# Classroom robot kit: product brief

**Who it is for**
- Schools and clubs teaching programming to ages 8 to 14, bought in class sets from an educational supplier.
- Pupils build it, program it, and take it apart again.

**What it is**
- A small wheeled robot kit that drives, senses and takes add-on modules.
- About 1,000 a year. It is a cheap product: cost comes before looks or speed.

**What it must do**
- Drive and turn on smooth indoor floors and tables, at 0.5 m/s or more.
- Carry 0.2 kg of added modules, wherever it offers fixings.
- Push a loose 0.2 kg object along the floor.
- Notice an obstacle from 5 cm to 2 m ahead.
- Follow a dark line 20 mm wide on a pale floor.
- Run for 3 hours on a level floor.
- Recharge within 10 hours from 5 V, drawing no more than the 0.5 A of a computer's USB port. The same port loads programs.

**What it must fit**
- A storage space 200 mm long, 200 mm wide and 110 mm high.
- No more than 550 g without added modules.
- The supplier's existing modules: M3 screws, 5 V, and leads with 8P8C modular plugs. At least two sockets stay free once the robot's own sensors are connected.

**In the classroom**
- Pupils can see the electronics, but things dropped from above do not land on them.
- One switch stops the robot.
- Assembly and repair need only hand tools, with no soldering.
- No sharp outer corners.

**Open**
- Layout, materials, processes and suppliers.

---

# From the brief to a two-wheel robot

## What the loads come to

At the limits, the robot and its modules weigh 0.75 kg, or 7.4 N. Rolling resistance at 3% is 0.22 N. A 0.2 kg object with friction of 0.4 needs another 0.8 N. The drive must therefore push with about 1.0 N.

These forces are small. Battery energy, the number of fixings and a cheap frame decide more than strength does.

## Choosing the layout

| Choice | Taken | Alternative, and why it loses |
|---|---|---|
| Wheels | Two driven, one ball caster | Four driven: 4 × 0.18 A × 6 V = 4.3 W. A 12.6 Wh cell lasts 2.9 h before the electronics take anything |
| Gearing | 1:48, 200 rpm | 1:120: 80 rpm on a 66 mm wheel is 0.28 m/s |
| Motor supply | 6 V, stepped up | Straight from a 3.7 V cell: about 123 rpm, 0.43 m/s |
| Battery | One 18650, 3.4 Ah, 48 g | Four 2 Ah AA rechargeables: 9.6 Wh, about 2.7 h |
| Frame | One folded sheet | Flat plate with brackets: more pieces and screws. Moulded tub: its tool is spread over only 1,000 a year |

The axle lies 28.5 mm behind the controller's centre and the caster 53.5 mm ahead of it, which gives an 82 mm wheelbase. I estimate 1.4 N on each tyre and 1.9 N on the ball.

## Drive: slip before stall

Each wheel has a bought TT gearmotor. Behind its driver and fuse it gives about 197 rpm free and 0.068 N·m stalled.

- **Need:** 1.0 N × 33 mm / 2 = 0.017 N·m per wheel. The continuous rating is 0.02 N·m.
- **Speed:** 197 rpm on a 33 mm radius is 0.68 m/s. Rolling resistance costs about 5% of it.
- **Blocked robot:** an unladen tyre slips at about 0.036 N·m, so the motor does not stall. With 0.2 kg far back it can stall, and relies on its resettable fuse.
- **Shaft:** the tyre's centre is 17.25 mm outside the gearbox. A load of 5 N gives 86 N·mm, about 8 MPa in the flatted acetal shaft.

The gearbox housing carries the shaft. The wheel pushes onto the flats, and the driver shorts the winding to stop.

## A frame full of holes

The chassis is 1.5 mm aluminium 5052-H32 with eight folds. It is a channel 97 mm wide, with its deck 48.5 mm above the floor. The gearmotors lie against the insides of its walls.

The walls run forward as two prongs, and back as two tabs that keep the line board's lead from being crushed when the robot backs into a wall. Wings fold outward ahead of the wheels. Together with the deck they offer 106 accessory holes, cut at 3.4 mm so that M3 still passes after coating.

A push bar, folded from the same sheet, is screwed under the prongs' feet. It is 91 mm wide and hangs to 4 mm above the floor. The prongs alone would miss objects less than 65 mm wide or 18.5 mm high, which would pass between or under them.

No spanner reaches inside the nose, so four clinch nuts take the ranger, the line board and the caster. The lip under the nose is only 28 mm wide, so that the punch can pass it when the walls are folded last.

## Heights set by the tallest part

| Gap | Tallest part | Standoff | Left over |
|---|---|---|---|
| Deck to controller | Cell holder, 21.3 mm | 25 mm | 3.7 mm |
| Controller to cover | Jack, 13 mm | 15 mm | 2 mm |
| Ranger carrier to faceplate | Crystal, 7.2 mm from the carrier (the transducers pass through the plate) | 8 mm | 0.8 mm |

With the cover and its screw heads, the robot stands 95.5 mm high.

## Seeing ahead and down

An HC-SR04 ultrasonic module, rated for 2 to 400 cm, looks ahead from 58.8 mm above the floor. A smoked faceplate surrounds its transducers. The cover reaches 3.7 mm past them; one no longer than the controller would leave the ranger's top edge open to falling things.

Two TCRT5000 reflex sensors look down from 101.5 mm ahead of the axle. They are 12.2 mm apart, so both see a 20 mm line when centred, and one leaves it first when the robot drifts. Their lenses are 9 mm above the floor.

## Power and leads

The cell feeds two step-up converters, 6 V for the motors and 5 V for the electronics. The slide switch cuts both. USB charges the cell at 0.46 A while the robot is off.

The controller has five 8P8C jacks. Two flat leads leave its right side and loop over the tyre. One returns under the board to the ranger, the other round the deck's rear edge and between the motors to the line board. Twisted pairs drop through a deck window to the motors, where cable ties relieve the solder tags. No lead crosses a moving joint.

## Pieces and how they are made

| Piece | Material | Process, and what it asks |
|---|---|---|
| Chassis | Aluminium 5052-H32 | Laser, press brake, powder coat; reliefs where folds meet |
| Push bar | Aluminium 5052-H32 | Laser, one fold, powder coat |
| Cover, faceplate | Smoked acrylic, 3 mm | Laser-cut flat; no folds |
| Controller, ranger carrier, line board | FR4, 1.6 mm | Etched, placed and soldered before delivery |
| Wheels, gearmotors, caster | Plastics, rubber, steel | Bought; the chassis takes their hole patterns |
| Standoffs | Brass | Bought in stock lengths |
| Sockets, switch, cell, sensors, screws | Various | Bought |

Nothing needs a mould of its own.

## Building and repairing it

1. The sheet shop presses in the clinch nuts.
2. Fit the lower standoffs, then the gearmotors.
3. Stack the ranger and faceplate on the nose. Screw the line board and caster under the lip, and the push bar under the prongs.
4. Plug the patch leads into both sensors.
5. Clip the cell into the controller, set it down and clamp it with the upper standoffs.
6. Connect the leads, screw on the cover and push on the wheels.

A wheel comes off by hand. A cell change needs the cover, upper standoffs and controller off, because the holder opens downward.

## Check against the brief

| Target | Verdict |
|---|---|
| 1,000 a year | Met: sheet work, boards and bought parts |
| Low cost | Not costed: the sheet work, boards and bought parts have to be priced at 1,000 a year before release |
| 200 × 200 × 110 mm | Met: 178 long, at most 165 wide over the lead loops, 95.5 high |
| 550 g | Met: about 480 g |
| Drive and turn, 0.5 m/s | Met: about 0.65 m/s with modules, calculated; it steers by the difference between its two motors |
| Carry 0.2 kg at any fixing | Met at rest: at worst 92 N·mm against 141 N·mm, on a wing. Not shown when starting and braking, which need a motor library that limits both; to be tested at the wings when braking hard. The rear tabs and prongs offer no fixings |
| Push 0.2 kg | Met for objects more than 4 mm high, which meet the push bar: 1.0 N needed, 1.2 N at rated torque. Flatter ones pass under it. Small and round ones are still to be tested |
| Obstacle, 5 cm to 2 m | Met by the module's rating for obstacles 60 mm high or more; lower ones to be tested |
| 20 mm line | To be tested at the 9 mm sensor height |
| 3 h | To be tested: 3.4 Ah / about 0.96 A = 3.5 h. A 2.9 Ah cell of the same size would give 3.0 h, with no reserve for ageing |
| Recharge in 10 h, 0.5 A | Met: about 8 h at 0.46 A, estimated |
| Programs through the same port | Met: one USB type B socket |
| M3, 5 V, two free sockets | Met: three free |
| Visible, covered electronics | Met for the controller and the ranger, which the smoked cover spans; missed at the line board, which is mostly hidden under the deck. Question to the buyer: is it enough that pupils see the line board by turning the robot over? |
| One stop switch | Met: the slide switch cuts the supply of both converters |
| Hand tools, no soldering | Met, if the motors are delivered with their leads soldered on |
| No sharp outer corners | Met: the outer corners of the chassis and push bar are rounded at 4 to 4.5 mm, cover 5.5 mm |

**Rear tabs.** They have no holes. A 2 N module centred near their ends, 54.5 mm behind the axle, would pull the nose up with 2 × 54.5 = 109 N·mm, against 1.9 × 82 = 156 N·mm holding it down. Accelerating at 1 m/s² adds about 0.68 × 1 × 50 = 34 N·mm. That leaves 13 N·mm, and a module centred 7 mm further out would lift the nose. Heavy modules belong further forward. Full motor torque accelerates harder than this, and a hard stop in reverse pulls the nose up too, so a motor library must ramp starts and reverse stops at no more than 1 m/s². It isn't part of the design yet.

**Prong tips.** The prongs have no holes but the two that the push bar's screws fill. A 2 N module centred near one prong's tip would lie 58 mm outside the line from the ball to that tyre. It would tip the robot with 2 × 58 = 116 N·mm, against about 4.7 × 30 = 141 N·mm. That holds at rest, but leaves little for braking or for a module whose centre lies further out. Braking at 1.25 m/s² adds 0.68 × 1.25 × 50 × 0.62 = 26 N·mm across that slanting line and would tip it, and shorted windings can brake harder. On a wing's outermost front hole the lever is 46 mm and the moment 92 N·mm, which leaves 49 N·mm. Braking above 49 / (0.68 × 50 × 0.62) = 2.3 m/s² would tip the robot, so the library must limit forward braking too, and hard braking needs a test there.

Other trade-offs I accept:

- The prongs reach 10 mm past the transducers, so an object being pushed lies inside the ranger's 2 cm blind zone.
- The caster cage clears the floor by 3 mm and the push bar by 4 mm, so sills and thick carpet stop the robot.
- Hole pitches differ between panels, so a rigid module may fit one place and not another.
- Only 2.75 mm is free between deck and gearboxes. The holes there take a plain nut and a short screw.
- The cover has no openings but its screw holes, so the controller's face is out of reach until it comes off.

Open points:

- The lead loops stand out beyond the right tyre and can snag. They need a clip or a closer route, still to be drawn.
- To be written before release: the motor library, with its limits on starts and braking.
- To be priced before release: the sheet work, boards and bought parts, at 1,000 a year.
- Holding up its release: the buyer's answer on the line board. If it is no, a way to show the board from above has to be worked out, which the model doesn't have.
- Still to be tested before release: hard braking with a module on the wings, pushing small and round objects, low obstacles, the 20 mm line and the 3 h run.

design.py (build123d, millimetres) builds the pieces and their assembly, and ends with product, the parts list, where each made piece names the folder of its shop programs. Its other words: bodies: what moves as one, the first standing still; joins: how the copies of a body hold; joints: a tree, each at 0 in the pose drawn; holds_by: the pair that keeps a setting, or hand, or load; stops: copies that meet at the end of a range; couples: gears, screws, belts and cables; rolls: how it runs on the floor; cables: drawn only; order: each copy with the way it comes from, and how far; show: about six seconds of the product at work; along: threaded on before the wire is fixed; in_place: wound, tied or threaded where it sits; carries: the load of its use; yearly: how many are made in a year; spec: the ratings, loads, sizes and flows of such a product; drives: what moves each axis; unit: two parts of one bought reducer or screw. Part 1 of 2:

FILE: design.py
"""Two-wheel classroom robot: a folded chassis, two gearmotors, a ball caster, a controller, a ranger and a line sensor."""
import math

from build123d import *

# x points to the robot's left, y to its rear; the origin lies on the floor under the middle of the controller.

SIDES = (1, -1)  # left, right
UP = (Align.CENTER, Align.CENTER, Align.MIN)
DOWN = (Align.CENTER, Align.CENTER, Align.MAX)

# ---- Fasteners
M3, M3_PITCH, M3_CLEAR, M3_WIDE = 3, 0.5, 3.4, 3.6  # clearance holes of ISO 273, medium and coarse
HEAD_D, HEAD_H = 5.6, 2.4  # ISO 7045
NUT_AF, NUT_H = 5.5, 2.4  # the hexagon of an M3 nut
LOCK_NUT_H, LOCK_COLLAR = 4, 5.2  # ISO 10511, on the motors' and the push bar's screws and under the deck
CLINCH_D, CLINCH_H, CLINCH_HOLE, CLINCH_SHANK = 6.3, 1.5, 4.2, 0.9  # self-clinching M3 nuts inside the nose, where no spanner reaches
PLATE_SCREW, MOTOR_SCREW = 8, 30  # the motors' screws end under the deck, just behind its middle windows
CASTER_SCREW = 10
STANDOFF_AF, STUD, SOCKET, SOCKET_FLOOR = 4.7, 6, 6, 1.5
LOWER_POST, UPPER_POST, RANGER_POST = 25, 15, 8

# ---- Axes
TYRE_R, TYRE_W, TRACK = 33, 25.8, 128.5
AXLE_Y, AXLE_Z = 28.5, TYRE_R
SPOKE_ANGLE = {1: 8, -1: -13}
CASTER_Y, CASTER_H, BALL_D = -53.5, 16, 12

# ---- Boards and plates
PCB, ACRYLIC, PCB_HOLE = 1.6, 3, 3.2
POST_X, POST_Y, POST_MARGIN = 79, 86, 5.5
BOARD_W, BOARD_L = POST_X + 2 * POST_MARGIN, POST_Y + 2 * POST_MARGIN
ROOF_Y = -84  # the cover's front edge, past the transducers
FACE_W, FACE_H, FACE_R = 49, 40.5, 6
FACE_SCREWS, FACE_SCREW_Z, FACE_BELOW = 28, 38.5, 6.5  # the screws: apart, above the floor, above the plates' lower edge
EYE_D, EYE_H, EYES, EYE_UP, EYE_HOLE = 16, 12, 27, 20.3, 16.8  # the transducers; EYE_UP: above the screws
BITES, BITE_D, BITE_PITCH = 7, 0.5, 0.9  # the perforations at which the ranger's carrier breaks out of its panel
LINE_W, LINE_FRONT, LINE_R = 24, 24.5, 3  # LINE_FRONT: ahead of the caster
LINE_REAR = 25  # behind the caster
SPARE_HOLES, SPARE_Y = 16, -8
REFLEX_X, REFLEX_Y = 6.1, -19.5
CASTER_SCREWS = 18

# ---- Chassis
SHEET, BEND_R, RELIEF = 1.5, 1.5, 1
BEND_OUT = BEND_R + SHEET
DECK_Z, HALF_W, DEPTH = 48.5, 48.5, 30
NOSE_Y, REAR_Y = -63, 58
SILL_Z = DECK_Z - DEPTH  # underside of wings and feet
LIP_Z, LIP_L, LIP_HALF = CASTER_H + PCB, 15.5, 14  # the lip under the nose, narrow enough for the walls' punch to pass it
NOSE_HALF, NOSE_LOW = HALF_W - BEND_OUT - RELIEF, 19
FOLD_FRONT = NOSE_Y + BEND_OUT + RELIEF  # where the walls' folds begin
WALL_TOP, WALL_LOW, NOTCH_Z, NOTCH_W = DECK_Z - BEND_OUT - RELIEF, 20, 24, 2
CORNER_R, NOTCH_R = 4, 0.75
HOLE_D = M3_CLEAR  # accessory holes, for M3; the coat closes them to 3.2
PRONG_Y, FOOT_W = -90.5, 16
FOOT_HOLE_X, FOOT_HOLE_Y = 38.8, -83  # for the push bar's screws
BAR_REAR, BAR_Z = -79, 4  # the push bar's rear edge, just ahead of the line board, and its height above the floor
WING_X, WING_FRONT, WING_REAR, WING_CUT = 71.5, -64.5, -5.5, 17
WING_HOLE_X, WING_HOLE_Y, WING_PITCH_X, WING_PITCH_Y, WING_COLUMNS = 54.2, -10.2, 3.3, 6.4, (8, 7, 7, 6, 6)
TAIL_Y, TAIL_TOP, TAIL_R = 93.5, WALL_TOP + 0.5, 4.5  # TAIL_Y: the point of the rear tab before it is rounded
DECK_HOLE_X, DECK_PITCH_X, DECK_PITCH_Y, DECK_ROWS, DECK_MID = 34.8, 8.5, 7.4, 9, -2
FRONT_HOLES = 20  # apart, in the deck over the caster
WINDOW_X, WINDOW_W, WINDOW_L, WINDOW_R, WINDOW_PITCH = 18.5, 9.5, 14, 2.5, 30
HUB_HOLE, PEG_HOLE = 11, 4.5  # in the walls, for the wheel's hub and the gearbox's peg

# ---- Wheel, bought with the gearmotor; about its own axis z, +z outward
RIM_W, FLANGE_R, FLANGE_T, BARREL_R, MOUTH_R = 24.5, 25.6, 1.6, 23.4, 21.7
RING_R, RING_T, RIM_WALL, ROOT_R, DRAFT = 19.8, 1.6, 1.7, 0.5, 1
SPOKES, STAR_Z, STAR_DEPTH, SPOKE_END, SPOKE_TIP, NOTCH_AT, STAR_FILLET = 5, 11, 5, 20, 4.6, 9.6, 2.8
DIMPLE_AT, DIMPLE_D, DIMPLE_H = 14, 2, 0.6
BOWL_R, BOWL_DEPTH, BOSS_D, BOSS_H = 8.3, 4.6, 8.8, 1.1
PIP_AT, PIP_D, PIP_ANGLES = 5.6, 1.4, (-98, 154)  # two pips beside the boss
HUB_WALL, HUB_END, HUB_STOP = 1.6, -16.5, 0.3
HUB_GRIP = 0.04  # the socket is so much tight across the shaft's flats and clear of its round: about 25 N on and off, 12 MPa in the hub
TREAD_ROWS, TREAD_H, CROWN_FLAT, CROWN_R, CROWN_DROP, SHOULDER_R = 25, 0.8, 4, 14, 1.2, 3.6
BLOCK_L, BLOCK_SKEW, CHEVRON, SHOULDER = 5.8, 3, (0.8, 6), (7.5, 11.7)
TYRE_WALL, BEAD_W, BEAD_GRIP = 1.9, 2.4, 1  # the beads are stretched 4 %

# ---- TT gearmotor, bought: z = 0 lies on the wall, +z points inboard, the motor lies at -x
BOX_W, BOX_T, BOX_WALL, BOX_NOSE, BOX_BACK, BOX_R = 22.5, 18.8, 1.3, 11.3, -26.3, 5
BOX_MID = BOX_T / 2
MOUNT_X, MOUNT_Y, LUG_X, PEG_X, PEG_D = -20.5, 17.5, 14.3, -11, 4
CASE_SCREW_X, CASE_SCREW_Y, CASE_SCREW_D, CASE_SCREW_L = -23.8, 5.5, 2, 12
SHAFT_D, SHAFT_FLAT, SHAFT_OUT, PLAY = 5.4, 3.7, 9, 0.1
PIN_X, PIN_D = -12, 2
MODULE, PRESSURE, BACKLASH = 0.5, 25, 0.1
PINION_Z, CROWN_Z, CROWN_PINION_Z, IDLER_Z, IDLER_PINION_Z, SECOND_Z, SECOND_PINION_Z, OUTPUT_Z = 9, 24, 12, 36, 16, 32, 12, 36  # 48:1
LEVELS = (1.4, 4.6, 5.2, 12.4, 14.4, 17.4)  # heights at which the gears' faces lie
CAN_D, CAN_FLAT, CAN_L, CAN_WALL, CAP_L, CRADLE_L = 20, 15, 20, 0.5, 5, 11  # size 130
CAN_END = BOX_BACK - CAN_L
ROTOR_D, ROTOR_SHAFT, MAGNET_T = 13, 2, 2.6
TAG_X, TAG_Y, TAG_Z = CAN_END - 2.5, 6.2, BOX_T
STRAP_W, STRAP_T, HOOK_X = 9, 0.6, BOX_BACK - 6
STRAP_TOP = BOX_MID + CAN_FLAT / 2 + 1 + STRAP_T
TIE_X, TIE_W, TIE_T = BOX_BACK - CRADLE_L - 2, 2.5, 0.9  # the tie that relieves the tags

# ---- Electrical parts, bought. Edge parts have their mouth at x = 0, facing +x, and stand on z = 0.
# Leads: (name, x, y, hole); a lead without a name is a plastic peg.
JACK_W, JACK_L, JACK_H, JACK_AXIS, SHIELD = 15.8, 15.8, 13, 5.6, 0.25
PLUG_W, PLUG_H, PLUG_IN, PLUG_OUT, BOOT_END = 11.7, 6.6, 13.3, 2, 13.5  # 8P8C, IEC 60603-7
LATCH_W, LATCH_TAIL, LATCH_LIP, LATCH_STEP, LATCH_CATCH = 6, 3.2, 1.5, 5.2, 0.6
CONTACT_PITCH = 1.02
FINGER_L, FINGER_W, FINGER_Z = 4.5, 1.4, 1.7  # the shield's two earthing fingers in the mouth; FINGER_Z: above the plug's axis
# The common RJ45 hole pattern: pegs 11.43 apart, rows 6.35 and 8.89 behind them, shield pins 3.05 behind them. With the latch up, pin 1 lies in the far row.
JACK_PEG = -5
JACK_LEADS = [*((str(k + 1), JACK_PEG - (8.89, 6.35)[k % 2], 1.27 * (3.5 - k), 0.9) for k in range(8)),
              *(("", JACK_PEG, s * 11.43 / 2, 3.2) for s in SIDES), *(("SH", JACK_PEG - 3.05, s * (JACK_W - SHIELD) / 2, 1.6) for s in SIDES)]
TOP_JACK_L, TOP_JACK_LOW, FLAP = 16.4, 9, 3  # the ranger's upright jack: its height off the board, its extent below the plug's axis, the flaps of its shield
TOP_JACK_LEADS = [*((str(k + 1), 1.27 * (3.5 - k), -4.5 - 2.54 * (k % 2), 0.9) for k in range(8)),
                  *(("", s * 5.7, 1.8, 3.2) for s in SIDES), *(("SH", s * (JACK_W - SHIELD) / 2, 5.6, 1.4) for s in SIDES)]
USB_W, USB_L, USB_H = 12, 16.4, 11  # USB type B
USB_LEADS = [("1", -15, 1.25, 0.9), ("2", -15, -1.25, 0.9), ("3", -13, -1.25, 0.9), ("4", -13, 1.25, 0.9), *(("5", -10.3, s * 5.8, 2.3) for s in SIDES)]
XH_W, XH_L, XH_H, XH_PITCH, XH_OUT = 7.4, 7, 6.1, 2.5, 3  # JST XH
XH_LEADS = [("1", -9.2, -XH_PITCH / 2, 1), ("2", -9.2, XH_PITCH / 2, 1)]
SWITCH_W, SWITCH_L, SWITCH_H, KNOB, KNOB_OUT, SWITCH_TRAVEL = 12.7, 6.4, 6.6, 3.8, 5.5, 3.6
SWITCH_LEADS = [(str(k + 1), -10, 4.7 * (k - 1), 1.6) for k in range(3)]
HOLDER_L, HOLDER_W, HOLDER_H, HOLDER_WALL, HOLDER_PITCH = 77.7, 20.9, 21.3, 1.6, 72.9  # BH-18650-PC
CELL_D, CELL_L, CELL_Z = 18.4, 65, 11  # 18650
HOLDER_LIP, HOLDER_SIDE, CELL_FLOAT = 0.6, 16, 0.3  # how far its sides close over the cell, their height, the cell's room to each end stop
LEAF_W, LEAF_T, LEAF_PRELOAD = 5, 0.4, 0.7  # 12 N/mm: each contact presses with 8 N, and still with 5 when the cell lies on the far stop
HOLDER_LEADS = [("1", -HOLDER_PITCH / 2, 0, 1.6), ("2", HOLDER_PITCH / 2, 0, 1.6)]
MODULE_W, MODULE_H, MODULE_T, MODULE_GAP = 45, 20, 1.2, 2.5  # HC-SR04
CRYSTAL_L, CRYSTAL_W, CRYSTAL_H = 11, 4.6, 3.5  # its HC-49S crystal, 0.8 behind the faceplate
MODULE_LEADS = [(str(k + 1), 2.54 * (k - 1.5), -8.3, 1) for k in range(4)]
REFLEX_L, REFLEX_W, REFLEX_H = 10.2, 5.8, 5.7  # TCRT5000
REFLEX_LEADS = [("1", -2.75, 1.27, 0.9), ("2", -2.75, -1.27, 0.9), ("3", 2.75, -1.27, 0.9), ("4", 2.75, 1.27, 0.9), *(("", 0, s * 1.9, 2.2) for s in SIDES)]
RIBBON_T, RIBBON_CORES, ON_EDGE, WIRE_D, TWIST = 1.7, 4, -70, 1.3, 11

# ---- Where the parts sit on their boards
JACK_Y, JACK_PITCH, USB_Y, SWITCH_Y, XH_Y, HOLDER_AT = 10, 18.5, -8.5, -27.5, (-32, -23.5), (-18.5, 2)
EDGE = BOARD_W / 2
JACK_PLACES = [Pos(s * EDGE, JACK_Y + k * JACK_PITCH, PCB) * Rot(Z=90 - 90 * s) for s, k in ((-1, 0), (-1, 1), (1, -1), (1, 0), (1, 1))]
USB_PLACE = Pos(-EDGE, USB_Y, PCB) * Rot(Z=180)
SWITCH_PLACE = Pos(-EDGE, SWITCH_Y, PCB) * Rot(Z=180)
XH_PLACES = [Pos(EDGE, y, PCB) for y in XH_Y]
HOLDER_PLACE = Pos(*HOLDER_AT) * Rot(Z=90) * Rot(X=180)
TOP_JACK_PLACE = Pos(0, 22.5) * Rot(Y=180)
MODULE_PLACE = Pos(0, EYE_UP, PCB)
LINE_JACK_PLACE = Pos(0, LINE_REAR, PCB) * Rot(Z=90)
REFLEX_PLACES = [Pos(s * REFLEX_X, REFLEX_Y) * Rot(Z=90) * Rot(X=180) for s in SIDES]

# ---- Where the groups sit in the robot
BOARD_Z = DECK_Z + LOWER_POST
COVER_Z = BOARD_Z + PCB + UPPER_POST
POSTS = [(s * POST_X / 2, t * POST_Y / 2) for t in (-1, 1) for s in SIDES]
CONTROLLER = Pos(0, 0, BOARD_Z)
RANGER = Pos(0, NOSE_Y, FACE_SCREW_Z) * Rot(X=90)
LINE = Pos(0, CASTER_Y, CASTER_H)
MOTOR = {s: Location(Plane((s * (HALF_W - SHEET), AXLE_Y, AXLE_Z), x_dir=(0, 1, 0), z_dir=(-s, 0, 0))) for s in SIDES}
WHEEL = {s: Pos(s * TRACK / 2, AXLE_Y, AXLE_Z) * Rot(X=SPOKE_ANGLE[s]) for s in SIDES}
TOP_JACK_MOUTH = Location(Plane((0, 0, TOP_JACK_L), x_dir=(0, 0, 1), z_dir=(0, 1, 0)))
PLUG_PLACES = [*(CONTROLLER * place * Pos(Z=JACK_AXIS) for place in JACK_PLACES[:2]),
               RANGER * TOP_JACK_PLACE * TOP_JACK_MOUTH, LINE * LINE_JACK_PLACE * Pos(Z=JACK_AXIS)]


# ================================================================ Shared sketches and patterns

def outline(corners):
    """A face through corners (x, y) or (x, y, radius)."""
    with BuildSketch(mode=Mode.PRIVATE) as sketch:
        with BuildLine():
            Polyline([c[:2] for c in corners], close=True)
        make_face()
        for x, y, *radius in corners:
            if radius:
                fillet(sketch.vertices().sort_by_distance((x, y, 0))[0], radius[0])
    return sketch.sketch


def grid(x, y, pitch_x, pitch_y, columns, rows):
    return [(x + (i - (columns - 1) / 2) * pitch_x, y + (j - (rows - 1) / 2) * pitch_y) for i in range(columns) for j in range(rows)]


def mirrored(points):
    return [(s * x, *rest) for s in SIDES for x, *rest in points]


def whole(half):
    """The corners of a symmetric outline, from those of its left half."""
    return [*half, *((-x, *rest) for x, *rest in half[::-1])]


def placed(leads, place):
    """A part's leads in its board's coordinates."""
    return [(name, *tuple((place * Pos(x, y)).position)[:2], d) for name, x, y, d in leads]


def span(x0, x1, y0, y1, z0, z1):
    """A block between two corners."""
    return Solid.make_box(abs(x1 - x0), abs(y1 - y0), abs(z1 - z0), Plane((min(x0, x1), min(y0, y1), min(z0, z1))))


def rod(d, start, end):
    way = Vector(end) - Vector(start)
    return Solid.make_cylinder(d / 2, way.length, Plane(start, z_dir=way))


def flatted(d, flat):
    """A circle with two flats, square to y."""
    with BuildSketch(mode=Mode.PRIVATE) as sketch:
        Circle(d / 2)
        Rectangle(d + 1, flat, mode=Mode.INTERSECT)
    return sketch.sketch


# ================================================================ Chassis

# The left wall in (y, z), from the front of its fold round to the rear of it.
FOOT_REAR, SILL_FOLD = WING_FRONT - NOTCH_W, SILL_Z + BEND_OUT
WALL_FRONT = [(FOLD_FRONT, DECK_Z - BEND_OUT), (FOLD_FRONT, WALL_TOP, NOTCH_R), (PRONG_Y, WALL_TOP, CORNER_R)]
WALL_NOTCH = [(FOOT_REAR, NOTCH_Z, NOTCH_R), (WING_FRONT, NOTCH_Z, NOTCH_R)]
WALL_REAR = [(WING_REAR, NOTCH_Z, NOTCH_R), (WING_REAR + NOTCH_W, NOTCH_Z, NOTCH_R), (WING_REAR + NOTCH_W, WALL_LOW, 1),
             (TAIL_Y - (TAIL_TOP - WALL_LOW), WALL_LOW, CORNER_R), (TAIL_Y, TAIL_TOP, TAIL_R), (REAR_Y + NOTCH_W + 2, TAIL_TOP, NOTCH_R),
             (REAR_Y + NOTCH_W + 1, WALL_TOP - 0.5, NOTCH_R), (REAR_Y, WALL_TOP - 0.5, NOTCH_R), (REAR_Y, DECK_Z - BEND_OUT)]
# The left wing and foot in (x, y), without the corners at their folds.
WING_EDGE = [(WING_X - WING_CUT, WING_FRONT, CORNER_R), (WING_X, WING_FRONT + WING_CUT + 1, CORNER_R), (WING_X, WING_REAR, CORNER_R)]
FOOT_EDGE = [(HALF_W - FOOT_W, PRONG_Y, CORNER_R), (HALF_W - FOOT_W, FOOT_REAR, CORNER_R)]
# The left half of the nose's lower edge in (x, z), from the lip outward, and of the lip's edge in (x, y).
LIP_FOLD = LIP_Z + BEND_OUT
NOSE_NOTCH = [(LIP_HALF, LIP_FOLD + RELIEF, NOTCH_R), (LIP_HALF + NOTCH_W, LIP_FOLD + RELIEF, NOTCH_R)]  # a relief beside the lip's fold
NOSE_EDGE = [*NOSE_NOTCH, (LIP_HALF + NOTCH_W, NOSE_LOW, NOTCH_R), (NOSE_HALF, NOSE_LOW, 1)]
LIP_EDGE = [(LIP_HALF, NOSE_Y + LIP_L, CORNER_R)]
# Holes (u, v, diameter) of each panel.
WALL_HOLES = [*((AXLE_Y + MOUNT_X, AXLE_Z + s * MOUNT_Y / 2, M3_WIDE) for s in SIDES), (AXLE_Y + PEG_X, AXLE_Z, PEG_HOLE), (AXLE_Y, AXLE_Z, HUB_HOLE)]
WING_HOLES = [(WING_HOLE_X + i * WING_PITCH_X, WING_HOLE_Y - (k + i % 2 / 2) * WING_PITCH_Y, HOLE_D) for i, n in enumerate(WING_COLUMNS) for k in range(n)]
FOOT_HOLES = [(FOOT_HOLE_X, FOOT_HOLE_Y, M3_CLEAR)]
DECK_HOLES = [*((x, y, HOLE_D) for x, y in mirrored(grid(DECK_HOLE_X, DECK_MID, DECK_PITCH_X, DECK_PITCH_Y, 2, DECK_ROWS))), *((x, y, M3_CLEAR) for x, y in POSTS),
              *((s * FRONT_HOLES / 2, CASTER_Y, HOLE_D) for s in SIDES)]
WINDOWS = grid(0, DECK_MID, 2 * WINDOW_X, WINDOW_PITCH, 2, 3)
NOSE_HOLES = [(s * FACE_SCREWS / 2, FACE_SCREW_Z, CLINCH_HOLE) for s in SIDES]
LIP_HOLES = [(s * CASTER_SCREWS / 2, CASTER_Y, CLINCH_HOLE) for s in SIDES]


def panel(corners, holes):
    """A flat of the chassis or a bare board, with its round holes."""
    with BuildSketch(mode=Mode.PRIVATE) as sketch:
        add(outline(corners))
        for d in sorted({h[2] for h in holes}):
            with Locations([h[:2] for h in holes if h[2] == d]):
                Circle(d / 2, mode=Mode.SUBTRACT)
    return sketch.sketch


def fold(u, v, way_u, way_v):
    """The section of a right-angle fold about (u, v), in the quadrant that the two ways name."""
    with BuildSketch(mode=Mode.PRIVATE) as sketch:
        with Locations((u, v)):
            Circle(BEND_OUT)
            Circle(BEND_R, mode=Mode.SUBTRACT)
        with Locations((u + way_u * BEND_OUT / 2, v + way_v * BEND_OUT / 2)):
            Rectangle(BEND_OUT, BEND_OUT, mode=Mode.INTERSECT)
    return sketch.sketch


def make_chassis():
    deck_half, nose_fold = HALF_W - BEND_OUT, NOSE_Y + BEND_OUT
    with BuildPart() as chassis:
        # left wall with prong and rear tab
        wall = [*WALL_FRONT, (PRONG_Y, SILL_FOLD), (FOOT_REAR, SILL_FOLD), *WALL_NOTCH, (WING_FRONT, SILL_FOLD), (WING_REAR, SILL_FOLD), *WALL_REAR]
        extrude(Plane.YZ.offset(HALF_W) * panel(wall, WALL_HOLES), SHEET, dir=(-1, 0, 0))
        extrude(Plane.XZ.offset(-FOLD_FRONT) * fold(deck_half, DECK_Z - BEND_OUT, 1, 1), REAR_Y - FOLD_FRONT, dir=(0, 1, 0))
        # wing, folded outward
        wing = [(HALF_W + BEND_R, WING_FRONT), *WING_EDGE, (HALF_W + BEND_R, WING_REAR)]
        extrude(Plane.XZ.offset(-WING_FRONT) * fold(HALF_W + BEND_R, SILL_FOLD, -1, -1), WING_REAR - WING_FRONT, dir=(0, 1, 0))
        extrude(Plane.XY.offset(SILL_Z) * panel(wing, WING_HOLES), SHEET, dir=(0, 0, 1))
        # foot of the prong, folded inward
        foot = [(deck_half, PRONG_Y), *FOOT_EDGE, (deck_half, FOOT_REAR)]
        extrude(Plane.XZ.offset(-PRONG_Y) * fold(deck_half, SILL_FOLD, 1, -1), FOOT_REAR - PRONG_Y, dir=(0, 1, 0))
        extrude(Plane.XY.offset(SILL_Z) * panel(foot, FOOT_HOLES), SHEET, dir=(0, 0, 1))
        mirror(about=Plane.YZ)
        # deck with its cable windows
        half = [(NOSE_HALF, nose_fold), (NOSE_HALF, FOLD_FRONT, NOTCH_R), (deck_half, FOLD_FRONT), (deck_half, REAR_Y)]
        with BuildSketch(Plane.XY.offset(DECK_Z)):
            add(panel(whole(half), DECK_HOLES))
            with Locations(WINDOWS):
                RectangleRounded(WINDOW_W, WINDOW_L, WINDOW_R, mode=Mode.SUBTRACT)
        extrude(amount=SHEET, dir=(0, 0, -1))
        # nose
        top = DECK_Z - BEND_OUT
        extrude(Plane.YZ * fold(nose_fold, top, -1, 1), NOSE_HALF, both=True)
        extrude(Plane.XZ.offset(-NOSE_Y) * panel(whole([(LIP_HALF, LIP_FOLD), *NOSE_EDGE, (NOSE_HALF, top)]), NOSE_HOLES), SHEET, dir=(0, 1, 0))
        # lip for the line board and the caster
        extrude(Plane.YZ * fold(nose_fold, LIP_FOLD, -1, -1), LIP_HALF, both=True)
        extrude(Plane.XY.offset(LIP_Z) * panel(whole([(LIP_HALF, nose_fold), *LIP_EDGE]), LIP_HOLES), SHEET, dir=(0, 0, 1))
    return chassis.part


def make_push_bar():
    """An angle under the prongs' feet, whose blade hangs close to the floor."""
    half, front, top = HALF_W - BEND_OUT, PRONG_Y + BEND_OUT, SILL_Z - BEND_OUT
    with BuildPart() as bar:
        extrude(Plane.XY.offset(SILL_Z - SHEET) * panel(whole([(half, front), (half, BAR_REAR, CORNER_R)]), mirrored(FOOT_HOLES)), SHEET, dir=(0, 0, 1))
        extrude(Plane.YZ * fold(front, top, -1, 1), half, both=True)
        extrude(Plane.XZ.offset(-PRONG_Y) * panel(whole([(half, top), (half, BAR_Z, CORNER_R)]), []), SHEET, dir=(0, 1, 0))
    return bar.part


# ================================================================ Plates and boards

def rounded(x0, x1, y0, y1, radius):
    return [(x0, y0, radius), (x1, y0, radius), (x1, y1, radius), (x0, y1, radius)]


BOARD_EDGE = rounded(-BOARD_W / 2, BOARD_W / 2, -BOARD_L / 2, BOARD_L / 2, POST_MARGIN)
FACE_EDGE = rounded(-FACE_W / 2, FACE_W / 2, -FACE_BELOW, FACE_H - FACE_BELOW, FACE_R)
LINE_EDGE = rounded(-LINE_W / 2, LINE_W / 2, -LINE_FRONT, LINE_REAR, LINE_R)
COVER_EDGE = rounded(-BOARD_W / 2, BOARD_W / 2, ROOF_Y, BOARD_L / 2, POST_MARGIN)
COVER_HOLES = [(x, y, M3_CLEAR) for x, y in POSTS]
FACE_HOLES = mirrored([(FACE_SCREWS / 2, 0, M3_CLEAR), (EYES / 2, EYE_UP, EYE_HOLE)])
BOARD_MOUNTS = [(x, y, PCB_HOLE) for x, y in POSTS]
CARRIER_MOUNTS = mirrored([(FACE_SCREWS / 2, 0, PCB_HOLE)])
CARRIER_BITES = [(x, y, BITE_D) for x, y in (*grid(0, FACE_H - FACE_BELOW, BITE_PITCH, 0, BITES, 1), *grid(0, FACE_H / 2 - FACE_BELOW, FACE_W, BITE_PITCH, 2, BITES))]
LINE_MOUNTS = mirrored([(CASTER_SCREWS / 2, 0, PCB_HOLE), (SPARE_HOLES / 2, SPARE_Y, PCB_HOLE)])


def lead_holes(*parts):
    return [lead[1:] for leads, places in parts for place in places for lead in placed(leads, place)]


def make_cover():
    with BuildPart() as cover:
        extrude(panel(COVER_EDGE, COVER_HOLES), ACRYLIC)
    return cover.part


def make_faceplate():
    with BuildPart() as faceplate:
        extrude(panel(FACE_EDGE, FACE_HOLES), ACRYLIC)
    return faceplate.part


def make_controller_board():
    leads = lead_holes((JACK_LEADS, JACK_PLACES), (USB_LEADS, [USB_PLACE]), (SWITCH_LEADS, [SWITCH_PLACE]), (XH_LEADS, XH_PLACES), (HOLDER_LEADS, [HOLDER_PLACE]))
    with BuildPart() as board:
        extrude(panel(BOARD_EDGE, BOARD_MOUNTS + leads), PCB)
    return board.part


def make_ranger_carrier():
    leads = lead_holes((TOP_JACK_LEADS, [TOP_JACK_PLACE]), (MODULE_LEADS, [MODULE_PLACE]))
    with BuildPart() as board:
        extrude(panel(FACE_EDGE, CARRIER_MOUNTS + CARRIER_BITES + leads), PCB)
    return board.part


def make_line_board():
    leads = lead_holes((JACK_LEADS, [LINE_JACK_PLACE]), (REFLEX_LEADS, REFLEX_PLACES))
    with BuildPart() as board:
        extrude(panel(LINE_EDGE, LINE_MOUNTS + leads), PCB)
    return board.part


# ================================================================ Wheel (bought as one unit)

STAR_BACK = STAR_Z - STAR_DEPTH
FLANGE_IN = RIM_W / 2 - FLANGE_T  # the flanges' inner faces
SOCKET_END = HALF_W - SHEET + SHAFT_OUT - TRACK / 2
LEAN = math.tan(math.radians(DRAFT))


def star(inset, reach, radius):
    """Five tapered spokes out to reach, drawn in by inset, with a radius in each crotch."""
    half = math.radians(180 / SPOKES)
    root_x, root_y = NOTCH_AT * math.cos(half), NOTCH_AT * math.sin(half)
    taper = math.atan2(root_y - SPOKE_TIP / 2, SPOKE_END - root_x)
    tip = SPOKE_TIP / 2 - (reach - SPOKE_END) * math.tan(taper) - inset / math.cos(taper)
    crotch = NOTCH_AT - inset / math.sin(half + taper)
    corners = []
    for k in range(SPOKES):
        for point, r in ((Vector(reach, -tip), ()), (Vector(reach, tip), ()), (Vector(crotch, 0).rotate(Axis.Z, 180 / SPOKES), (radius,))):
            point = point.rotate(Axis.Z, k * 360 / SPOKES)
            corners.append((point.X, point.Y, *r))
    return outline(corners)


def shaft_section(z, more):
    return Plane.XY.offset(z) * flatted(SHAFT_D + 2 * more, SHAFT_FLAT + 2 * more)


def make_rim():
    face, floor = RIM_W / 2, STAR_Z - BOWL_DEPTH
    with BuildPart() as rim:
        # spokes, cored from behind
        extrude(Plane.XY.offset(STAR_BACK) * star(0, MOUTH_R + 0.4, STAR_FILLET), STAR_DEPTH, taper=DRAFT)
        extrude(Plane.XY.offset(STAR_BACK) * star(RIM_WALL, SPOKE_END - 1.5, STAR_FILLET + RIM_WALL), STAR_DEPTH - RIM_WALL - DIMPLE_H / 2, taper=DRAFT, mode=Mode.SUBTRACT)
        with BuildSketch(Plane.XZ):  # the spokes' ends fall away to the barrel
            add(outline([(SPOKE_END, STAR_Z), (BARREL_R, STAR_Z - (BARREL_R - SPOKE_END)), (BARREL_R, STAR_Z)]))
        revolve(axis=Axis.Z, mode=Mode.SUBTRACT)
        # barrel with two flanges and a stiffening ring
        with BuildSketch(Plane.XZ):
            add(outline([(MOUTH_R, face, 0.6), (FLANGE_R, face, 0.6), (FLANGE_R, FLANGE_IN + 0.1), (BARREL_R, FLANGE_IN, ROOT_R), (BARREL_R, -FLANGE_IN, ROOT_R),
                         (FLANGE_R, -FLANGE_IN - 0.1), (FLANGE_R, -face, 0.6), (MOUTH_R, -face, 0.6), (MOUTH_R - RIM_W * LEAN, STAR_BACK - RING_T, ROOT_R),
                         (RING_R + 0.1, STAR_BACK - RING_T), (RING_R, STAR_BACK), (MOUTH_R - 0.4, STAR_BACK)]))
        revolve(axis=Axis.Z)
        # dished middle
        with BuildSketch(Plane.XZ):
            add(outline([(0, floor - RIM_WALL), (BOWL_R + RIM_WALL - 0.5, floor - RIM_WALL, 4.6), (BOWL_R + RIM_WALL, STAR_Z - 0.5), (0, STAR_Z - 0.5)]))
        revolve(axis=Axis.Z)
        with BuildSketch(Plane.XZ):
            add(outline([(0, floor), (BOWL_R - 0.4, floor, 3.2), (BOWL_R, STAR_Z), (0, STAR_Z)]))
        revolve(axis=Axis.Z, mode=Mode.SUBTRACT)
        with BuildSketch(Plane.XY.offset(floor)):  # the boss in its floor, and the pips
            Circle(BOSS_D / 2)
            with Locations([Vector(PIP_AT, 0).rotate(Axis.Z, angle) for angle in PIP_ANGLES]):
                Circle(PIP_D / 2)
        extrude(amount=BOSS_H)
        with Locations((0, 0, STAR_Z)), PolarLocations(DIMPLE_AT, SPOKES):
            Cone(DIMPLE_D / 2 - 0.4, DIMPLE_D / 2, DIMPLE_H, align=DOWN, mode=Mode.SUBTRACT)
        # hub, with the socket for the TT gearmotor's flatted shaft, its lead-in, and the core behind the shoulder that stops the shaft
        loft([shaft_section(HUB_END, HUB_WALL), shaft_section(floor - RIM_WALL, HUB_WALL + 0.2)])
        extrude(Plane.XY.offset(HUB_END) * flatted(SHAFT_D + HUB_GRIP, SHAFT_FLAT - HUB_GRIP), SOCKET_END - HUB_END, mode=Mode.SUBTRACT)
        loft([shaft_section(HUB_END, 0.4), shaft_section(HUB_END + 0.6, -HUB_GRIP)], mode=Mode.SUBTRACT)
        loft([shaft_section(SOCKET_END, -HUB_STOP), shaft_section(floor - RIM_WALL, -HUB_STOP - 0.15)], mode=Mode.SUBTRACT)
    return rim.part


def tyre_section(crown, side, shoulder, bead):
    """A crowned section in (r, z): crown radius, half width, shoulder radius, and the corners that lead from the sidewall to the bead."""
    half = [(crown, CROWN_FLAT, CROWN_R), (crown - CROWN_DROP, side, shoulder), *bead]
    return Plane.XZ * outline([*half, *((r, -z, *rest) for r, z, *rest in half[::-1])])


def tyre_room():
    """The section of the tyre's hollow, down to its beads."""
    side = TYRE_W / 2 - TYRE_WALL
    return tyre_section(TYRE_R - TREAD_H - TYRE_WALL, side, SHOULDER_R - TYRE_WALL,
                        [(FLANGE_R + 1.8, side), (FLANGE_R + 0.6, FLANGE_IN - BEAD_W), (BARREL_R - BEAD_GRIP, FLANGE_IN - BEAD_W)])


def make_tyre():
    side, seat = TYRE_W / 2, BARREL_R - BEAD_GRIP
    bead = [(FLANGE_R + 1.3, side, 1.5), (FLANGE_R + 0.3, RIM_W / 2 - 0.3), (FLANGE_R + 0.3, FLANGE_IN), (seat, FLANGE_IN)]
    with BuildPart() as row:  # one row of the tread: a chevron between two shoulder blocks
        with BuildSketch(Plane.YZ.offset(TYRE_R - 4)):
            for s in SIDES:
                add(outline([(BLOCK_SKEW, s * CHEVRON[0]), (BLOCK_SKEW + BLOCK_L, s * CHEVRON[0]), (BLOCK_L, s * CHEVRON[1]), (0, s * CHEVRON[1])][::s]).moved(Pos(-BLOCK_L / 2 - 1)))
                with Locations((-1, s * sum(SHOULDER) / 2)):
                    Rectangle(BLOCK_L, SHOULDER[1] - SHOULDER[0])
        extrude(amount=5)
        revolve(tyre_section(TYRE_R, side - 0.6, SHOULDER_R - 0.6, [(seat, side - 0.6)]), Axis.Z, mode=Mode.INTERSECT)
    with BuildPart() as tyre:
        revolve(tyre_section(TYRE_R - TREAD_H, side, SHOULDER_R, bead), Axis.Z)
        with PolarLocations(0, TREAD_ROWS, start_angle=5):
            add(row.part)
        revolve(tyre_room(), Axis.Z, mode=Mode.SUBTRACT)
    return tyre.part


# ================================================================ Gearmotor (bought as one unit)

def spur(teeth, bore=0):
    """An involute gear with a tooth on +x."""
    pitch, angle = MODULE * teeth / 2, math.radians(PRESSURE)
    base, root, tip = pitch * math.cos(angle), pitch - 1.25 * MODULE, pitch + 0.9 * MODULE
    involute = lambda a: math.tan(a) - a
    half = lambda r: (math.pi * MODULE - BACKLASH) / (4 * pitch) + involute(angle) - involute(math.acos(min(base / r, 1)))
    at = lambda r, k, s: Vector(r, 0).rotate(Axis.Z, 360 * k / teeth + s * math.degrees(half(r)))
    edges = []
    for k in range(teeth):
        edges += [Edge.make_three_point_arc(at(root, k, -1), at(pitch, k, -1), at(tip, k, -1)), Edge.make_line(at(tip, k, -1), at(tip, k, 1)),
                  Edge.make_three_point_arc(at(tip, k, 1), at(pitch, k, 1), at(root, k, 1)), Edge.make_line(at(root, k, 1), at(root, k + 1, -1))]
    return Face(Wire(edges), [Wire.make_circle(bore / 2)] if bore else [])


def gear_places(side):
    """Output gear, second gear, idler, crown gear and armature, turned so that their teeth mesh."""
    output = 90 - side * SPOKE_ANGLE[side]
    second = (180 - output * OUTPUT_Z) / SECOND_PINION_Z
    idler = (180 - second * SECOND_Z) / IDLER_PINION_Z
    crown = (180 - idler * IDLER_Z) / CROWN_PINION_Z
    rotor = -crown * CROWN_Z / PINION_Z
    return [MOTOR[side] * place for place in (Rot(Z=output), Pos(PIN_X) * Rot(Z=second), Rot(Z=idler), Pos(PIN_X) * Rot(Z=crown), Pos(Z=BOX_MID) * Rot(X=rotor))]


def can_section(x, inset=0):
    return Plane((x, 0, BOX_MID), x_dir=(0, 1, 0), z_dir=(-1, 0, 0)) * flatted(CAN_D - 2 * inset, CAN_FLAT - 2 * inset)


def gearbox_half(keep):
    mounts = [(MOUNT_X, s * MOUNT_Y / 2) for s in SIDES]
    screws = [(CASE_SCREW_X, s * CASE_SCREW_Y) for s in SIDES]
    with BuildPart() as box:
        extrude(outline([(BOX_BACK, -BOX_W / 2, 1), (BOX_NOSE, -BOX_W / 2, BOX_R), (BOX_NOSE, BOX_W / 2, BOX_R), (BOX_BACK, BOX_W / 2, 1)]), BOX_T)
        with BuildSketch(Plane.XY.offset(BOX_WALL)):  # the room for the gears
            add(outline(rounded(MOUNT_X - 0.7, BOX_NOSE - BOX_WALL, BOX_WALL - BOX_W / 2, BOX_W / 2 - BOX_WALL, BOX_R - BOX_WALL)))
            with Locations(mounts):
                Circle(2.5, mode=Mode.SUBTRACT)
        extrude(amount=BOX_T - 2 * BOX_WALL, mode=Mode.SUBTRACT)
        # motor cradle with the strap's hooks, end lug and locating peg
        extrude(can_section(BOX_BACK, -1), CRADLE_L)
        add([span(HOOK_X - 1, HOOK_X + 1, -2, 2, 0.1, BOX_T - 0.1), span(BOX_NOSE, LUG_X + 2.7, -2.7, 2.7, BOX_MID - 1.5, BOX_MID + 1.5), rod(PEG_D, (PEG_X, 0, -2), (PEG_X, 0, 0))])
        extrude(can_section(BOX_BACK), CRADLE_L, mode=Mode.SUBTRACT)
        add([rod(6.2, (BOX_BACK, 0, BOX_MID), (MOUNT_X, 0, BOX_MID)), rod(SHAFT_D + PLAY, (0, 0, 0), (0, 0, BOX_T)), rod(PIN_D, (PIN_X, 0, 0.5), (PIN_X, 0, BOX_T - 0.5)),
             *(rod(M3 + PLAY, (x, y, 0), (x, y, BOX_T)) for x, y in [*mounts, (LUG_X, 0)]),
             *(rod(CASE_SCREW_D, (x, y, BOX_T - 2.5 - CASE_SCREW_L), (x, y, BOX_T)) for x, y in screws),
             *(rod(3.7, (x, y, BOX_T - 1.5), (x, y, BOX_T)) for x, y in screws)], mode=Mode.SUBTRACT)
        split(bisect_by=Plane.XY.offset(BOX_MID), keep=keep)
    return box.part


def make_gearbox_base():
    return gearbox_half(Keep.BOTTOM)


def make_gearbox_lid():
    return gearbox_half(Keep.TOP)


def make_gearbox_screw():
    with BuildPart() as screw:
        Cylinder(1.75, 1.3, align=UP)
        Cylinder(CASE_SCREW_D / 2, CASE_SCREW_L, align=DOWN)
        add([span(-1, 1, -0.25, 0.25, 0.5, 1.3), span(-0.25, 0.25, -1, 1, 0.5, 1.3)], mode=Mode.SUBTRACT)
    return screw.part


def make_gear_pin():
    with BuildPart() as pin:
        Cylinder(PIN_D / 2, BOX_T - 1, align=UP)
    return pin.part


def make_output_gear():
    with BuildPart() as gear:
        add(rod(SHAFT_D, (0, 0, -SHAFT_OUT), (0, 0, BOX_T + SHAFT_OUT)))
        add([span(-SHAFT_D, SHAFT_D, s * SHAFT_FLAT / 2, s * SHAFT_D, *ends) for s in SIDES for ends in ((-SHAFT_OUT, -0.5), (BOX_T + 0.5, BOX_T + SHAFT_OUT))], mode=Mode.SUBTRACT)
        extrude(Plane.XY.offset(LEVELS[4] + PLAY) * spur(OUTPUT_Z), LEVELS[5] - LEVELS[4] - PLAY)
        add([rod(1.8, (0, 0, z), (0, 0, z + way * 7)) for z, way in ((-SHAFT_OUT, 1), (BOX_T + SHAFT_OUT, -1))], mode=Mode.SUBTRACT)
    return gear.part


def make_second_gear():
    with BuildPart() as gear:
        extrude(Plane.XY.offset(LEVELS[3]) * spur(SECOND_Z, PIN_D + PLAY), LEVELS[4] - LEVELS[3] - PLAY)
        extrude(Plane.XY.offset(LEVELS[4] - PLAY) * spur(SECOND_PINION_Z, PIN_D + PLAY), LEVELS[5] - LEVELS[4] + PLAY)
    return gear.part


def make_idler_gear():
    with BuildPart() as gear:
        extrude(Plane.XY.offset(LEVELS[0]) * spur(IDLER_Z, SHAFT_D + PLAY), LEVELS[1] - LEVELS[0])
        extrude(Plane.XY.offset(LEVELS[1]) * spur(IDLER_PINION_Z, SHAFT_D + PLAY), LEVELS[4] - LEVELS[1])
    return gear.part


def make_crown_gear():
    pitch_r, pitch_z = MODULE * CROWN_Z / 2, BOX_MID - MODULE * PINION_Z / 2
    web = pitch_z - 1.25 * MODULE
    tooth = Plane.YZ.offset(pitch_r - 0.4) * outline([(-0.55, web), (0.55, web), (0.1, pitch_z + 0.4), (-0.1, pitch_z + 0.4)])
    with BuildPart() as gear:
        extrude(Plane.XY.offset(LEVELS[0]) * spur(CROWN_PINION_Z), LEVELS[2] - LEVELS[0])
        add([rod(2 * pitch_r + 2, (0, 0, LEVELS[2]), (0, 0, web)), rod(4, (0, 0, web), (0, 0, LEVELS[3] - PLAY))])
        extrude([Rot(Z=k * 360 / CROWN_Z) * tooth.face() for k in range(CROWN_Z)], 1.3)
        add(rod(PIN_D + PLAY, (0, 0, 0), (0, 0, BOX_T)), mode=Mode.SUBTRACT)
    return gear.part


def make_motor_can():
    with BuildPart() as can:
        extrude(can_section(BOX_BACK), CAN_L)
        extrude(can_section(BOX_BACK - CAN_WALL, CAN_WALL), CAN_L, mode=Mode.SUBTRACT)
        add(rod(6, (BOX_BACK, 0, BOX_MID), (BOX_BACK + 1.6, 0, BOX_MID)))  # front bush
        add(rod(ROTOR_SHAFT + PLAY, (CAN_END, 0, BOX_MID), (0, 0, BOX_MID)), mode=Mode.SUBTRACT)
    return can.part


def make_motor_magnet():
    bore = CAN_D - 2 * CAN_WALL - 2 * MAGNET_T
    with BuildPart() as magnet:
        extrude(can_section(BOX_BACK - 3, CAN_WALL), 12)
        add([rod(bore, (0, 0, BOX_MID), (CAN_END, 0, BOX_MID)), span(0, CAN_END, 4, -CAN_D, 0, BOX_T)], mode=Mode.SUBTRACT)
    return magnet.part


def make_motor_cap():
    with BuildPart() as cap:
        extrude(can_section(CAN_END), CAP_L)
        extrude(can_section(CAN_END, 1.2), CAP_L - 1.2, mode=Mode.SUBTRACT)
        add(rod(10, (CAN_END - CAP_L, 0, BOX_MID), (CAN_END - CAP_L - 1.5, 0, BOX_MID)))  # rear bush
        add([rod(ROTOR_SHAFT + PLAY, (CAN_END, 0, BOX_MID), (CAN_END - CAP_L - 1.5, 0, BOX_MID)),
             *(span(TAG_X - 1, TAG_X + 1, s * (TAG_Y - 0.15), s * (TAG_Y + 0.15), BOX_MID, BOX_T) for s in SIDES)], mode=Mode.SUBTRACT)
    return cap.part


def make_motor_brushes():
    """Two leaf brushes on the commutator, each ending in its solder tag."""
    with BuildPart() as brushes:
        for s in SIDES:
            leaf = [(TAG_Y + 0.15, TAG_Z), (TAG_Y - 0.15, TAG_Z), (TAG_Y - 0.15, 14), (2.05, 11.5), (2.05, 8), (2.35, 8), (2.35, 11.3), (TAG_Y + 0.15, 13.8)]
            extrude(Plane.YZ.offset(TAG_X) * outline([(s * y, z) for y, z in leaf]), 1, both=True)
    return brushes.part


def make_armature():
    """Three wound poles, commutator and pinion on one shaft along x."""
    stack = BOX_BACK - 4
    with BuildPart() as rotor:
        with BuildSketch(Plane.YZ.offset(stack)):
            Circle(ROTOR_D / 2)
            with PolarLocations(ROTOR_D / 2, 3):
                Rectangle(8, 1.6, mode=Mode.SUBTRACT)
        extrude(amount=-10)
        add([rod(10, (stack + 2.5, 0, 0), (stack - 12.5, 0, 0)), rod(4, (BOX_BACK - CAN_WALL - PLAY, 0, 0), (CAN_END - CAP_L + 1.2 + PLAY, 0, 0)),
             rod(ROTOR_SHAFT, (CAN_END - CAP_L - 1.3, 0, 0), (MOUNT_X, 0, 0))])
        extrude(Plane((MOUNT_X - 0.3, 0, 0), x_dir=(0, 0, 1), z_dir=(1, 0, 0)) * spur(PINION_Z), 4.3)
    return rotor.part


def make_motor_strap():
    end, half = CAN_END - CAP_L - 1.5, CAN_FLAT / 2 + 1
    with BuildPart() as strap:
        add(span(HOOK_X + 3, end - STRAP_T, -STRAP_W / 2, STRAP_W / 2, BOX_MID - half - STRAP_T, BOX_MID + half + STRAP_T))
        add([span(0, end, -STRAP_W, STRAP_W, BOX_MID - half, BOX_MID + half), span(HOOK_X - 1.2, HOOK_X + 1, -2.2, 2.2, 0, BOX_T)], mode=Mode.SUBTRACT)
    return strap.part


def make_cable_tie():
    """Round the motor's can, under the strap's outer leg and over its inner leg and the two leads."""
    corner, flat = math.sqrt(CAN_D ** 2 - CAN_FLAT ** 2) / 2, BOX_MID + CAN_FLAT / 2
    over = [(corner, flat), (STRAP_W / 2, STRAP_TOP + 0.1), (WIRE_D, STRAP_TOP + WIRE_D)]
    with BuildPart() as tie:
        with BuildSketch(Plane.YZ.offset(TIE_X)) as loop:
            with Locations((0, BOX_MID)):
                add(flatted(CAN_D, CAN_FLAT))
            add(outline([*over, *((-y, z) for y, z in over[::-1])]))
            inside = loop.sketch_local
            offset(amount=TIE_T)
            add(inside, mode=Mode.SUBTRACT)
        extrude(amount=TIE_W / 2, both=True)
        add(span(TIE_X - 2.35, TIE_X + 2.35, -2.5, 2.5, STRAP_TOP + WIRE_D, STRAP_TOP + WIRE_D + 3.6))  # head
    return tie.part


# ================================================================ Caster (bought); z = 0 lies on the line board

CASTER_FLANGE, CAGE_D, CAGE_L = 3, 15.4, 13

def make_caster_cage():
    with BuildPart() as cage:
        with BuildSketch():
            SlotCenterToCenter(CASTER_SCREWS, 7)
            Circle(CAGE_D / 2)
            with GridLocations(CASTER_SCREWS, 0, 2, 1):
                Circle(PCB_HOLE / 2, mode=Mode.SUBTRACT)
        extrude(amount=-CASTER_FLANGE)
        with BuildSketch(Plane.XY.offset(-CASTER_FLANGE)):  # four fingers round a seat
            Circle(CAGE_D / 2)
            Rectangle(CAGE_D, 6.2, mode=Mode.SUBTRACT)
            Rectangle(4.6, CAGE_D, mode=Mode.SUBTRACT)
        extrude(amount=CASTER_FLANGE - CAGE_L)
        add(rod(5, (0, 0, -CASTER_FLANGE), (0, 0, -CASTER_FLANGE - 1.5)))
        with Locations((0, 0, BALL_D / 2 - CASTER_H)):
            Sphere(BALL_D / 2 + 0.05, mode=Mode.SUBTRACT)
    return cage.part


def make_caster_ball():
    with BuildPart() as ball:
        Sphere(BALL_D / 2)
    return ball.part


# ================================================================ Sockets, plugs, switch, cell and sensors (bought)

def pins(leads, top=0.0, kinds="12345678", reach=PCB + 1):
    return [rod(d - 0.3, (x, y, -reach), (x, y, top)) for name, x, y, d in leads if name and name in kinds]


def pegs(leads, reach=PCB + 1):
    return [rod(d - 0.1, (x, y, -reach), (x, y, 0)) for name, x, y, d in leads if not name]


def jack_mouth(lip=LATCH_LIP):
    """The 8P8C opening about the plug's axis, with the channel and the lip for its latch."""
    w, h, back = PLUG_W / 2 + 0.1, PLUG_H / 2 + 0.1, -PLUG_IN - 0.1
    return [span(back, 0, -w, w, -h, h), span(back, 0, -LATCH_W / 2 - 0.15, LATCH_W / 2 + 0.15, 0, LATCH_STEP),
            span(back, -lip, -LATCH_W / 2 - 0.15, LATCH_W / 2 + 0.15, 0, LATCH_STEP + 1.2), span(-LATCH_LIP, 0, -2.1, 2.1, 0, JACK_H - JACK_AXIS)]


def earthing_fingers():
    return [span(-FINGER_L, 0, s * (PLUG_W / 2 + 0.02), s * (PLUG_W / 2 + 0.02 + SHIELD), FINGER_Z - FINGER_W / 2, FINGER_Z + FINGER_W / 2) for s in SIDES]


def contact_wires():
    wire = [(-2, -PLUG_H / 2 - 0.1), (-2.9, -PLUG_H / 2 - 0.1), (-10.5, -1.1), (-10.5, -0.7)]
    return [Solid.extrude((Plane.XZ.offset(CONTACT_PITCH * (k - 3.5) + 0.2) * outline(wire)).face(), (0, 0.4, 0)) for k in range(8)]


def make_jack_body():
    with BuildPart() as body:
        add([span(SHIELD - JACK_L, -SHIELD, SHIELD - JACK_W / 2, JACK_W / 2 - SHIELD, 0, JACK_H - SHIELD), *pegs(JACK_LEADS)])
        add([Pos(Z=JACK_AXIS) * room for room in jack_mouth() + earthing_fingers()], mode=Mode.SUBTRACT)
    return body.part


def make_jack_shield():
    with BuildPart() as shield:
        add(span(-JACK_L, 0, -JACK_W / 2, JACK_W / 2, 0, JACK_H))
        add([span(SHIELD - JACK_L, -SHIELD, SHIELD - JACK_W / 2, JACK_W / 2 - SHIELD, 0, JACK_H - SHIELD), *(Pos(Z=JACK_AXIS) * room for room in jack_mouth(0))], mode=Mode.SUBTRACT)
        add([span(x - 0.55, x + 0.55, y - SHIELD / 2, y + SHIELD / 2, -PCB - 1, 0) for name, x, y, d in JACK_LEADS if name == "SH"])
        add([Pos(Z=JACK_AXIS) * finger for finger in earthing_fingers()])
        # the back is folded down between two slits, and stiffened by a bead
        add([span(-JACK_L, 0.6 - JACK_L, s * 1.2, s * 6.4, JACK_H - SHIELD, JACK_H) for s in SIDES], mode=Mode.SUBTRACT)
        add(span(-JACK_L - 0.25, -JACK_L, -5.5, 5.5, 6, 7))
    return shield.part


def make_jack_contacts():
    with BuildPart() as contacts:
        add([*(Pos(Z=JACK_AXIS) * wire for wire in contact_wires()), *pins(JACK_LEADS)])
    return contacts.part


def make_ranger_jack_body():
    with BuildPart() as body:
        add([span(SHIELD - JACK_W / 2, JACK_W / 2 - SHIELD, SHIELD - TOP_JACK_LOW, JACK_H - JACK_AXIS - SHIELD, 0, TOP_JACK_L - SHIELD), *pegs(TOP_JACK_LEADS, PCB + 0.5)])
        add([TOP_JACK_MOUTH * room for room in jack_mouth()], mode=Mode.SUBTRACT)
    return body.part


def make_ranger_jack_shield():
    with BuildPart() as shield:
        add(span(-JACK_W / 2, JACK_W / 2, -TOP_JACK_LOW, JACK_H - JACK_AXIS, 0, TOP_JACK_L))
        add([span(SHIELD - JACK_W / 2, JACK_W / 2 - SHIELD, SHIELD - TOP_JACK_LOW, JACK_H - JACK_AXIS - SHIELD, 0, TOP_JACK_L - SHIELD),
             *(TOP_JACK_MOUTH * room for room in jack_mouth(0))], mode=Mode.SUBTRACT)
        # the seam round the mitred flap that the front folds onto each side
        low, high = -TOP_JACK_LOW + SHIELD, JACK_H - JACK_AXIS - SHIELD
        flap = [(low, TOP_JACK_L - SHIELD), (low + FLAP, TOP_JACK_L - FLAP), (high - FLAP, TOP_JACK_L - FLAP), (high, TOP_JACK_L - SHIELD)]
        extrude(Plane.YZ * outline([*flap, *((y, z - 0.3) for y, z in flap[::-1])]), JACK_W, both=True, mode=Mode.SUBTRACT)
        add([span(x - SHIELD / 2, x + SHIELD / 2, y - 0.55, y + 0.55, -PCB - 0.8, 0) for name, x, y, d in TOP_JACK_LEADS if name == "SH"])
    return shield.part


def make_ranger_jack_contacts():
    with BuildPart() as contacts:
        add([*(TOP_JACK_MOUTH * wire for wire in contact_wires()), *pins(TOP_JACK_LEADS, reach=PCB + 0.5)])
    return contacts.part


def make_patch_plug():
    top, shoulder = LATCH_STEP + LATCH_CATCH, -LATCH_LIP - 0.1
    with BuildPart() as plug:
        add(span(-PLUG_IN, PLUG_OUT, -PLUG_W / 2, PLUG_W / 2, -PLUG_H / 2, PLUG_H / 2))
        add([span(-PLUG_IN, -1.5, y - 0.3, y + 0.3, -PLUG_H / 2, -0.6) for y in (CONTACT_PITCH * (k - 3.5) for k in range(8))], mode=Mode.SUBTRACT)
        # latch: a sprung arm whose shoulders catch behind the jack's lip, and its tail
        arm = [(-PLUG_IN + 0.3, PLUG_H / 2), (-PLUG_IN + 2, PLUG_H / 2), (-PLUG_IN + 2, PLUG_H / 2 + 0.2), (shoulder, top - 0.8), (shoulder, top), (-PLUG_IN + 1, PLUG_H / 2 + 0.8)]
        extrude(Plane.XZ * outline(arm), LATCH_W / 2, both=True)
        extrude(Plane.XZ * outline([(shoulder, top - 0.8), (7, top + 1.1), (7, top + 2), (shoulder, top)]), LATCH_TAIL / 2, both=True)
    return plug.part


def make_patch_boot():
    with BuildPart() as boot:
        for x, width, height in ((PLUG_OUT, 13, 8.4), (BOOT_END, 10.5, 6.4)):
            with BuildSketch(Plane.YZ.offset(x)):
                RectangleRounded(width, height, 0.8)
        loft()
        add([span(x, x + 1, -7, 7, s * 1.2, s * 5) for x in (BOOT_END - 2.4 * k for k in (1, 2, 3)) for s in SIDES], mode=Mode.SUBTRACT)  # bending slots
    return boot.part


def usb_mouth():
    return Plane.YZ * outline([(-4.25, 1.6), (4.25, 1.6), (4.25, 7.9), (2.8, 9.4), (-2.8, 9.4), (-4.25, 7.9)])


def make_usb_shell():
    with BuildPart() as shell:
        add(span(-USB_L, 0, -USB_W / 2, USB_W / 2, 0, USB_H))
        add(span(0.4 - USB_L, -0.4, 0.4 - USB_W / 2, USB_W / 2 - 0.4, 0, USB_H - 0.4), mode=Mode.SUBTRACT)
        extrude(Plane.YZ * outline(rounded(-5, 5, 1, USB_H - 1, 1.2)), -0.4, mode=Mode.SUBTRACT)
        add([span(x - 0.9, x + 0.9, y - 0.2, y + 0.2, -PCB - 1, 0) for name, x, y, d in USB_LEADS if name == "5"])
        # a sprung tongue is lanced from each side, and the back has two beads
        tongue = [(-2.5, 4), (-9, 4), (-9, 4.4), (-2.9, 4.4), (-2.9, 6.6), (-9, 6.6), (-9, 7), (-2.5, 7)]
        extrude(Plane.XZ * outline(tongue), USB_W, both=True, mode=Mode.SUBTRACT)
        add([span(-USB_L - 0.3, -USB_L, -3.2, 3.2, z, z + 1) for z in (4.5, 8)])
    return shell.part


def make_usb_insert():
    with BuildPart() as insert:
        add([span(0.4 - USB_L, -0.4, 0.4 - USB_W / 2, USB_W / 2 - 0.4, 0, USB_H - 0.4), *pins(USB_LEADS, kinds="1234")])
        extrude(usb_mouth(), -9, mode=Mode.SUBTRACT)
        add(span(-9, -1, -2.8, 2.8, 3.9, 7.1))  # tongue
    return insert.part


def make_motor_header():
    with BuildPart() as header:
        add(span(-XH_L, 0, -XH_W / 2, XH_W / 2, 0, XH_H))
        add([span(1.5 - XH_L, 0, 0.8 - XH_W / 2, XH_W / 2 - 0.8, 1, XH_H - 1), *(span(-4, 0, s * 1.4, s * 2.3, 1, XH_H) for s in SIDES)], mode=Mode.SUBTRACT)
        add(span(-5.5, -2, -1.4, 1.4, XH_H, XH_H + 0.6))  # raised pad between the keyways
        add([*pins(XH_LEADS, XH_H / 2 + 0.35), *(rod(0.7, (x, y, XH_H / 2), (-1.5, y, XH_H / 2)) for name, x, y, d in XH_LEADS)])
    return header.part


def make_motor_plug():
    with BuildPart() as plug:
        add([span(1.5 - XH_L, XH_OUT, 0.8 - XH_W / 2, XH_W / 2 - 0.8, 1, XH_H - 1), span(XH_OUT - 0.8, XH_OUT, -XH_W / 2, XH_W / 2, 0.4, XH_H - 0.4),
             *(span(-3.8, XH_OUT - 0.8, s * 1.5, s * 2.2, XH_H - 1, XH_H - 0.4) for s in SIDES)])  # the two ribs key it
        add([*(rod(0.66, (-XH_L, y, XH_H / 2), (-1, y, XH_H / 2)) for name, x, y, d in XH_LEADS),
             *(span(0.5, XH_OUT, y - 0.9, y + 0.9, XH_H / 2 - 1.1, XH_H / 2 + 1.1) for name, x, y, d in XH_LEADS)], mode=Mode.SUBTRACT)
    return plug.part


def switch_slot():
    half = (KNOB + SWITCH_TRAVEL) / 2
    return span(-2, 0, -half, half, (SWITCH_H - KNOB) / 2 - PLAY, (SWITCH_H + KNOB) / 2 + PLAY)
